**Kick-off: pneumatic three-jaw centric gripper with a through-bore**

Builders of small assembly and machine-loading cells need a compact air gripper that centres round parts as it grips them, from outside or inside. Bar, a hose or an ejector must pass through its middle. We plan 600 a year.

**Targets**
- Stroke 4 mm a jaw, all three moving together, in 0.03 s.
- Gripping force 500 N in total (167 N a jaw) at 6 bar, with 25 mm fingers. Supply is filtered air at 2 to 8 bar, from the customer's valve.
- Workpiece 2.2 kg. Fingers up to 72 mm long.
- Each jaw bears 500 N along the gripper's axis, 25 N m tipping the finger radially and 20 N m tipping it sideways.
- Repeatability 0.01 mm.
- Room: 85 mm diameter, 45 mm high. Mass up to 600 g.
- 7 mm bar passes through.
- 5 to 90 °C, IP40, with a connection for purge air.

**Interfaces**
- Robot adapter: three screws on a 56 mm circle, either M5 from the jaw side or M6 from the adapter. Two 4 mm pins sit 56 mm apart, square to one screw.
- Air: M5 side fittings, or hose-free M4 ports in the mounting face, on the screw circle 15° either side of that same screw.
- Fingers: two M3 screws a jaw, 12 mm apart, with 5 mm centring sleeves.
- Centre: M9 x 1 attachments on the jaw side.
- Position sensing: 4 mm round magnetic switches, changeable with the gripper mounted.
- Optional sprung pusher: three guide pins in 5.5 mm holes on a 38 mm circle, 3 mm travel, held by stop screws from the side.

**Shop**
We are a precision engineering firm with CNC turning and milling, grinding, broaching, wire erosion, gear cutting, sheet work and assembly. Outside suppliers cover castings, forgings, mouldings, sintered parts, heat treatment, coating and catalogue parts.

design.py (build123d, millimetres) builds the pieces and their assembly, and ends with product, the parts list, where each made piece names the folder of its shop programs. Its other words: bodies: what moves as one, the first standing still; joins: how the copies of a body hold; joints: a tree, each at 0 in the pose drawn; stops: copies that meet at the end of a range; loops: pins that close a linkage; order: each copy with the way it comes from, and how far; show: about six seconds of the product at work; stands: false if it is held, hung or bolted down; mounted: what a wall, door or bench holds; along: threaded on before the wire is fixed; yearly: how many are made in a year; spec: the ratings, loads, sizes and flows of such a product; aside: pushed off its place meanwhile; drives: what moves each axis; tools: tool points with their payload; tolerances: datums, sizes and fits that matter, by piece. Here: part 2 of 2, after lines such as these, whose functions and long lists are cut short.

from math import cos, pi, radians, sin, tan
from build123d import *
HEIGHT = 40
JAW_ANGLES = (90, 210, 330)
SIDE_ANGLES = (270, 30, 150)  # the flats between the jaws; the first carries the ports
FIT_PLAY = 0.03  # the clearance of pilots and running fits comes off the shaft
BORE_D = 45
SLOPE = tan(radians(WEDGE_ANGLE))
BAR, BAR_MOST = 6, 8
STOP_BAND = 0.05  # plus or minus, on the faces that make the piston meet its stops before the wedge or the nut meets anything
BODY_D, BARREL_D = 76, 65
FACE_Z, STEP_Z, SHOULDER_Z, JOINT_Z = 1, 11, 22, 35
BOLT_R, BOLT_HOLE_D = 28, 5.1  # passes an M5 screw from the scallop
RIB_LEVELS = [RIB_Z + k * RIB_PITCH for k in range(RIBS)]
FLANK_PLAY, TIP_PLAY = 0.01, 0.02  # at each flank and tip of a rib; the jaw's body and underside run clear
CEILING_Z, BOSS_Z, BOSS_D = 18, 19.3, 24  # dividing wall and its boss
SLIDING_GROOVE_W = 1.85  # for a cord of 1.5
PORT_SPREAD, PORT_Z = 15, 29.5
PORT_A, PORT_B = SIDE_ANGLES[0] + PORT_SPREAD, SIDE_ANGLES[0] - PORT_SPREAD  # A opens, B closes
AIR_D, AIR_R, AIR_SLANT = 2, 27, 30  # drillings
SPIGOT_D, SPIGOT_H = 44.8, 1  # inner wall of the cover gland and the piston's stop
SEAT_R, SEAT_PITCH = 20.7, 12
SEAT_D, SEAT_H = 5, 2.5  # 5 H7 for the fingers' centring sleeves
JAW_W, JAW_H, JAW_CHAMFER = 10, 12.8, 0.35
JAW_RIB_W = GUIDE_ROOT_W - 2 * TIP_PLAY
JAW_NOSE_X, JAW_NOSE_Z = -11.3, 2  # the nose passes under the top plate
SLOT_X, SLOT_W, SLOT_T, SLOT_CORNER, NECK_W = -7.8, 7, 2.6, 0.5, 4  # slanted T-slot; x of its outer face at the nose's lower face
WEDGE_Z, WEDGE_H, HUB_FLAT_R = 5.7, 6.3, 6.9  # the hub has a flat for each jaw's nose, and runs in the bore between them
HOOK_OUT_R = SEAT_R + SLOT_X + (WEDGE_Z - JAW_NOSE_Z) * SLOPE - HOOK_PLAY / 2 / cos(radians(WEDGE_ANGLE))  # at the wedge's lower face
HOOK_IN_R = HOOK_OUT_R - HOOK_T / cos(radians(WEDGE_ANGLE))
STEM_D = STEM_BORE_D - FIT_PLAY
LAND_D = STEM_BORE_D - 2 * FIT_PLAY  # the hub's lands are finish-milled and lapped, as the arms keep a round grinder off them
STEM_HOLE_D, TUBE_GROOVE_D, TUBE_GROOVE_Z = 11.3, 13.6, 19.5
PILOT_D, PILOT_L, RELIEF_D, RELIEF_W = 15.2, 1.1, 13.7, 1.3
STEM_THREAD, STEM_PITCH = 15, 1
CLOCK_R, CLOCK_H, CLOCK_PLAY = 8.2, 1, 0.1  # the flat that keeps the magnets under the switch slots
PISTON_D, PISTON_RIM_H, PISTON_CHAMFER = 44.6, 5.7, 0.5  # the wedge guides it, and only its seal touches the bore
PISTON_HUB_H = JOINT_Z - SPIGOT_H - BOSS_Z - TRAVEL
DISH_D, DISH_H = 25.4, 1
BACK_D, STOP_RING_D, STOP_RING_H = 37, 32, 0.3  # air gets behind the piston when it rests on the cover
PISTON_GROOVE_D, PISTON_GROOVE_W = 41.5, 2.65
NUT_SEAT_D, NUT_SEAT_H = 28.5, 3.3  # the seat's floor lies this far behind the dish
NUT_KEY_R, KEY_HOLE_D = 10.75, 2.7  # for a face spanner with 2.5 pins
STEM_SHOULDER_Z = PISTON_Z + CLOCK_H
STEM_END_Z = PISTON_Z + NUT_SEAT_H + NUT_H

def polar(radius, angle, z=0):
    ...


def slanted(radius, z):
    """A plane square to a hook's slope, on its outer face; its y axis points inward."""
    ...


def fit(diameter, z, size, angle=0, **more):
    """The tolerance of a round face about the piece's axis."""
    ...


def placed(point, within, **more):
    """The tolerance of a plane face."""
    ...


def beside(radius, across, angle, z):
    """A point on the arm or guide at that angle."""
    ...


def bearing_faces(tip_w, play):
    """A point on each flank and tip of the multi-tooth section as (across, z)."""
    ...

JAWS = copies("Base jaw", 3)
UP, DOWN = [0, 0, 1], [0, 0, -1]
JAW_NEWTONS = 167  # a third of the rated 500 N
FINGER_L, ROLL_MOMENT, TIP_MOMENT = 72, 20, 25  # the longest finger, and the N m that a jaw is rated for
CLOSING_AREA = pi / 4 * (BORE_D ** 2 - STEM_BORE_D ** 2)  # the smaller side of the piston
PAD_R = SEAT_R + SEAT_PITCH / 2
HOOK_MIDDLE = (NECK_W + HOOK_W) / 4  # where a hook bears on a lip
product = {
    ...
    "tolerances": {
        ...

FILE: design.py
        "Base jaw": {"general": "ISO 2768-mK", "datums": [[SEAT_PITCH / 2, 0, 0], [SEAT_D / 2, 0, SEAT_H / 2]], "features": [
            *[{"at": [x, 0, SEAT_H / 2], "d": SEAT_D, "size": "H7", "position": 0.02} for x in (0, SEAT_PITCH)],
            *[placed((SEAT_PITCH / 2, across, z), 0.005, ra=0.4) for across, z in bearing_faces(JAW_RIB_W, FLANK_PLAY)],
            *[placed(tuple(slanted(SLOT_X, JAW_NOSE_Z).from_local_coords((across, depth, JAW_H / 2))), 0.005, ra=0.4)
              for across, depth in ((0, 0), (HOOK_MIDDLE, SLOT_T), (-HOOK_MIDDLE, SLOT_T))]]},
        "Wedge hook": {"general": "ISO 2768-mK", "datums": [polar(STEM_D / 2, 0, 2 * WEDGE_H), polar(CLOCK_R, 0, STEM_SHOULDER_Z - WEDGE_Z)], "features": [
            fit(STEM_D, 2 * WEDGE_H, "h6", ra=0.2),
            fit(LAND_D, WEDGE_H / 2, "h7", SIDE_ANGLES[0], position=0.02, ra=0.4),
            fit(PILOT_D - FIT_PLAY, STEM_SHOULDER_Z - WEDGE_Z + PILOT_L / 2, "h7", position=0.03),
            fit(RELIEF_D, STEM_SHOULDER_Z - WEDGE_Z + PILOT_L + RELIEF_W / 2, "h9", ra=1.6),
            fit(TUBE_GROOVE_D, TUBE_GROOVE_Z - WEDGE_Z + SLIDING_GROOVE_W / 2, "H9", position=0.04, ra=1.6),
            *[placed(polar(radius, JAW_ANGLES[0], z), STOP_BAND)
              for radius, z in ((HOOK_IN_R, 0), (HOOK_IN_R, WEDGE_H), ((STEM_HOLE_D + STEM_THREAD) / 4, STEM_END_Z - WEDGE_Z))],
            *[placed(beside(radius + SLOPE * WEDGE_H / 2, across, angle, WEDGE_H / 2), 0.005, ra=0.4)
              for angle in JAW_ANGLES for radius, across in ((HOOK_OUT_R, 0), (HOOK_IN_R, HOOK_MIDDLE), (HOOK_IN_R, -HOOK_MIDDLE))]]},
        "Piston": {"general": "ISO 2768-mK", "datums": [polar(CLOCK_R, 0, CLOCK_H), polar(PILOT_D / 2, 0, NUT_SEAT_H - 1)], "features": [
            fit(PILOT_D, NUT_SEAT_H - 1, "H8", ra=1.6),
            fit(PISTON_D, 0, "h9", position=0.04),
            *[placed(polar(radius, 0, z), STOP_BAND)
              for radius, z in ((BOSS_D / 2, 0), (NUT_KEY_R, NUT_SEAT_H), ((NUT_SEAT_D + STOP_RING_D) / 4, PISTON_HUB_H))],
            fit(PISTON_GROOVE_D, PISTON_RIM_H / 2 - DISH_H, "h9", position=0.04, ra=1.6)]},
    },
    "spec": {
        "size": [BODY_D, None, HEIGHT], "ip": 40, "celsius": [5, 90],
        "grams": 510,
        "work": [{"drive": "piston", "by": "fluid", "out": f"jaw {k + 1}", "travel": 4, "newtons": JAW_NEWTONS, "rated": round(CLOSING_AREA * BAR / 10)} for k in range(3)],
        # A jaw's axial load, its two moments as forces at the tip of the longest finger, and the highest pressure
        "loads": [{"on": JAWS[0], "newtons": 500, "way": DOWN, "at": polar(PAD_R, JAW_ANGLES[0])},
                  *[{"on": JAWS[0], "newtons": round(1000 * moment / (FINGER_L + RIB_LEVELS[1])), "way": way, "at": polar(PAD_R, JAW_ANGLES[0], -FINGER_L)}
                    for moment, way in ((ROLL_MOMENT, [1, 0, 0]), (TIP_MOMENT, [0, 1, 0]))],
                  *[{"in": copy, "bar": BAR_MOST} for copy in ("Housing-1", "Base cover-1")]],
        "mates": [["Housing-1", "M5"], ["Base cover-1", f"PCD {2 * BOLT_R}"], ["Base cover-1", "M4"], ["Centre tube-1", "M9x1"], [JAWS[0], "M3"]],
        # Port A feeds the room between cover and piston, port B the room between piston and dividing wall.
        "flows": [{"of": "air", "bar": BAR, "in": polar(AIR_R, port, PORT_Z), "out": polar(BORE_D / 2 - 2, port, z), "bore": AIR_D}
                  for port, z in ((PORT_A, JOINT_Z - SPIGOT_H - 1.5), (PORT_B, CEILING_Z + 1.5))],
    },
}
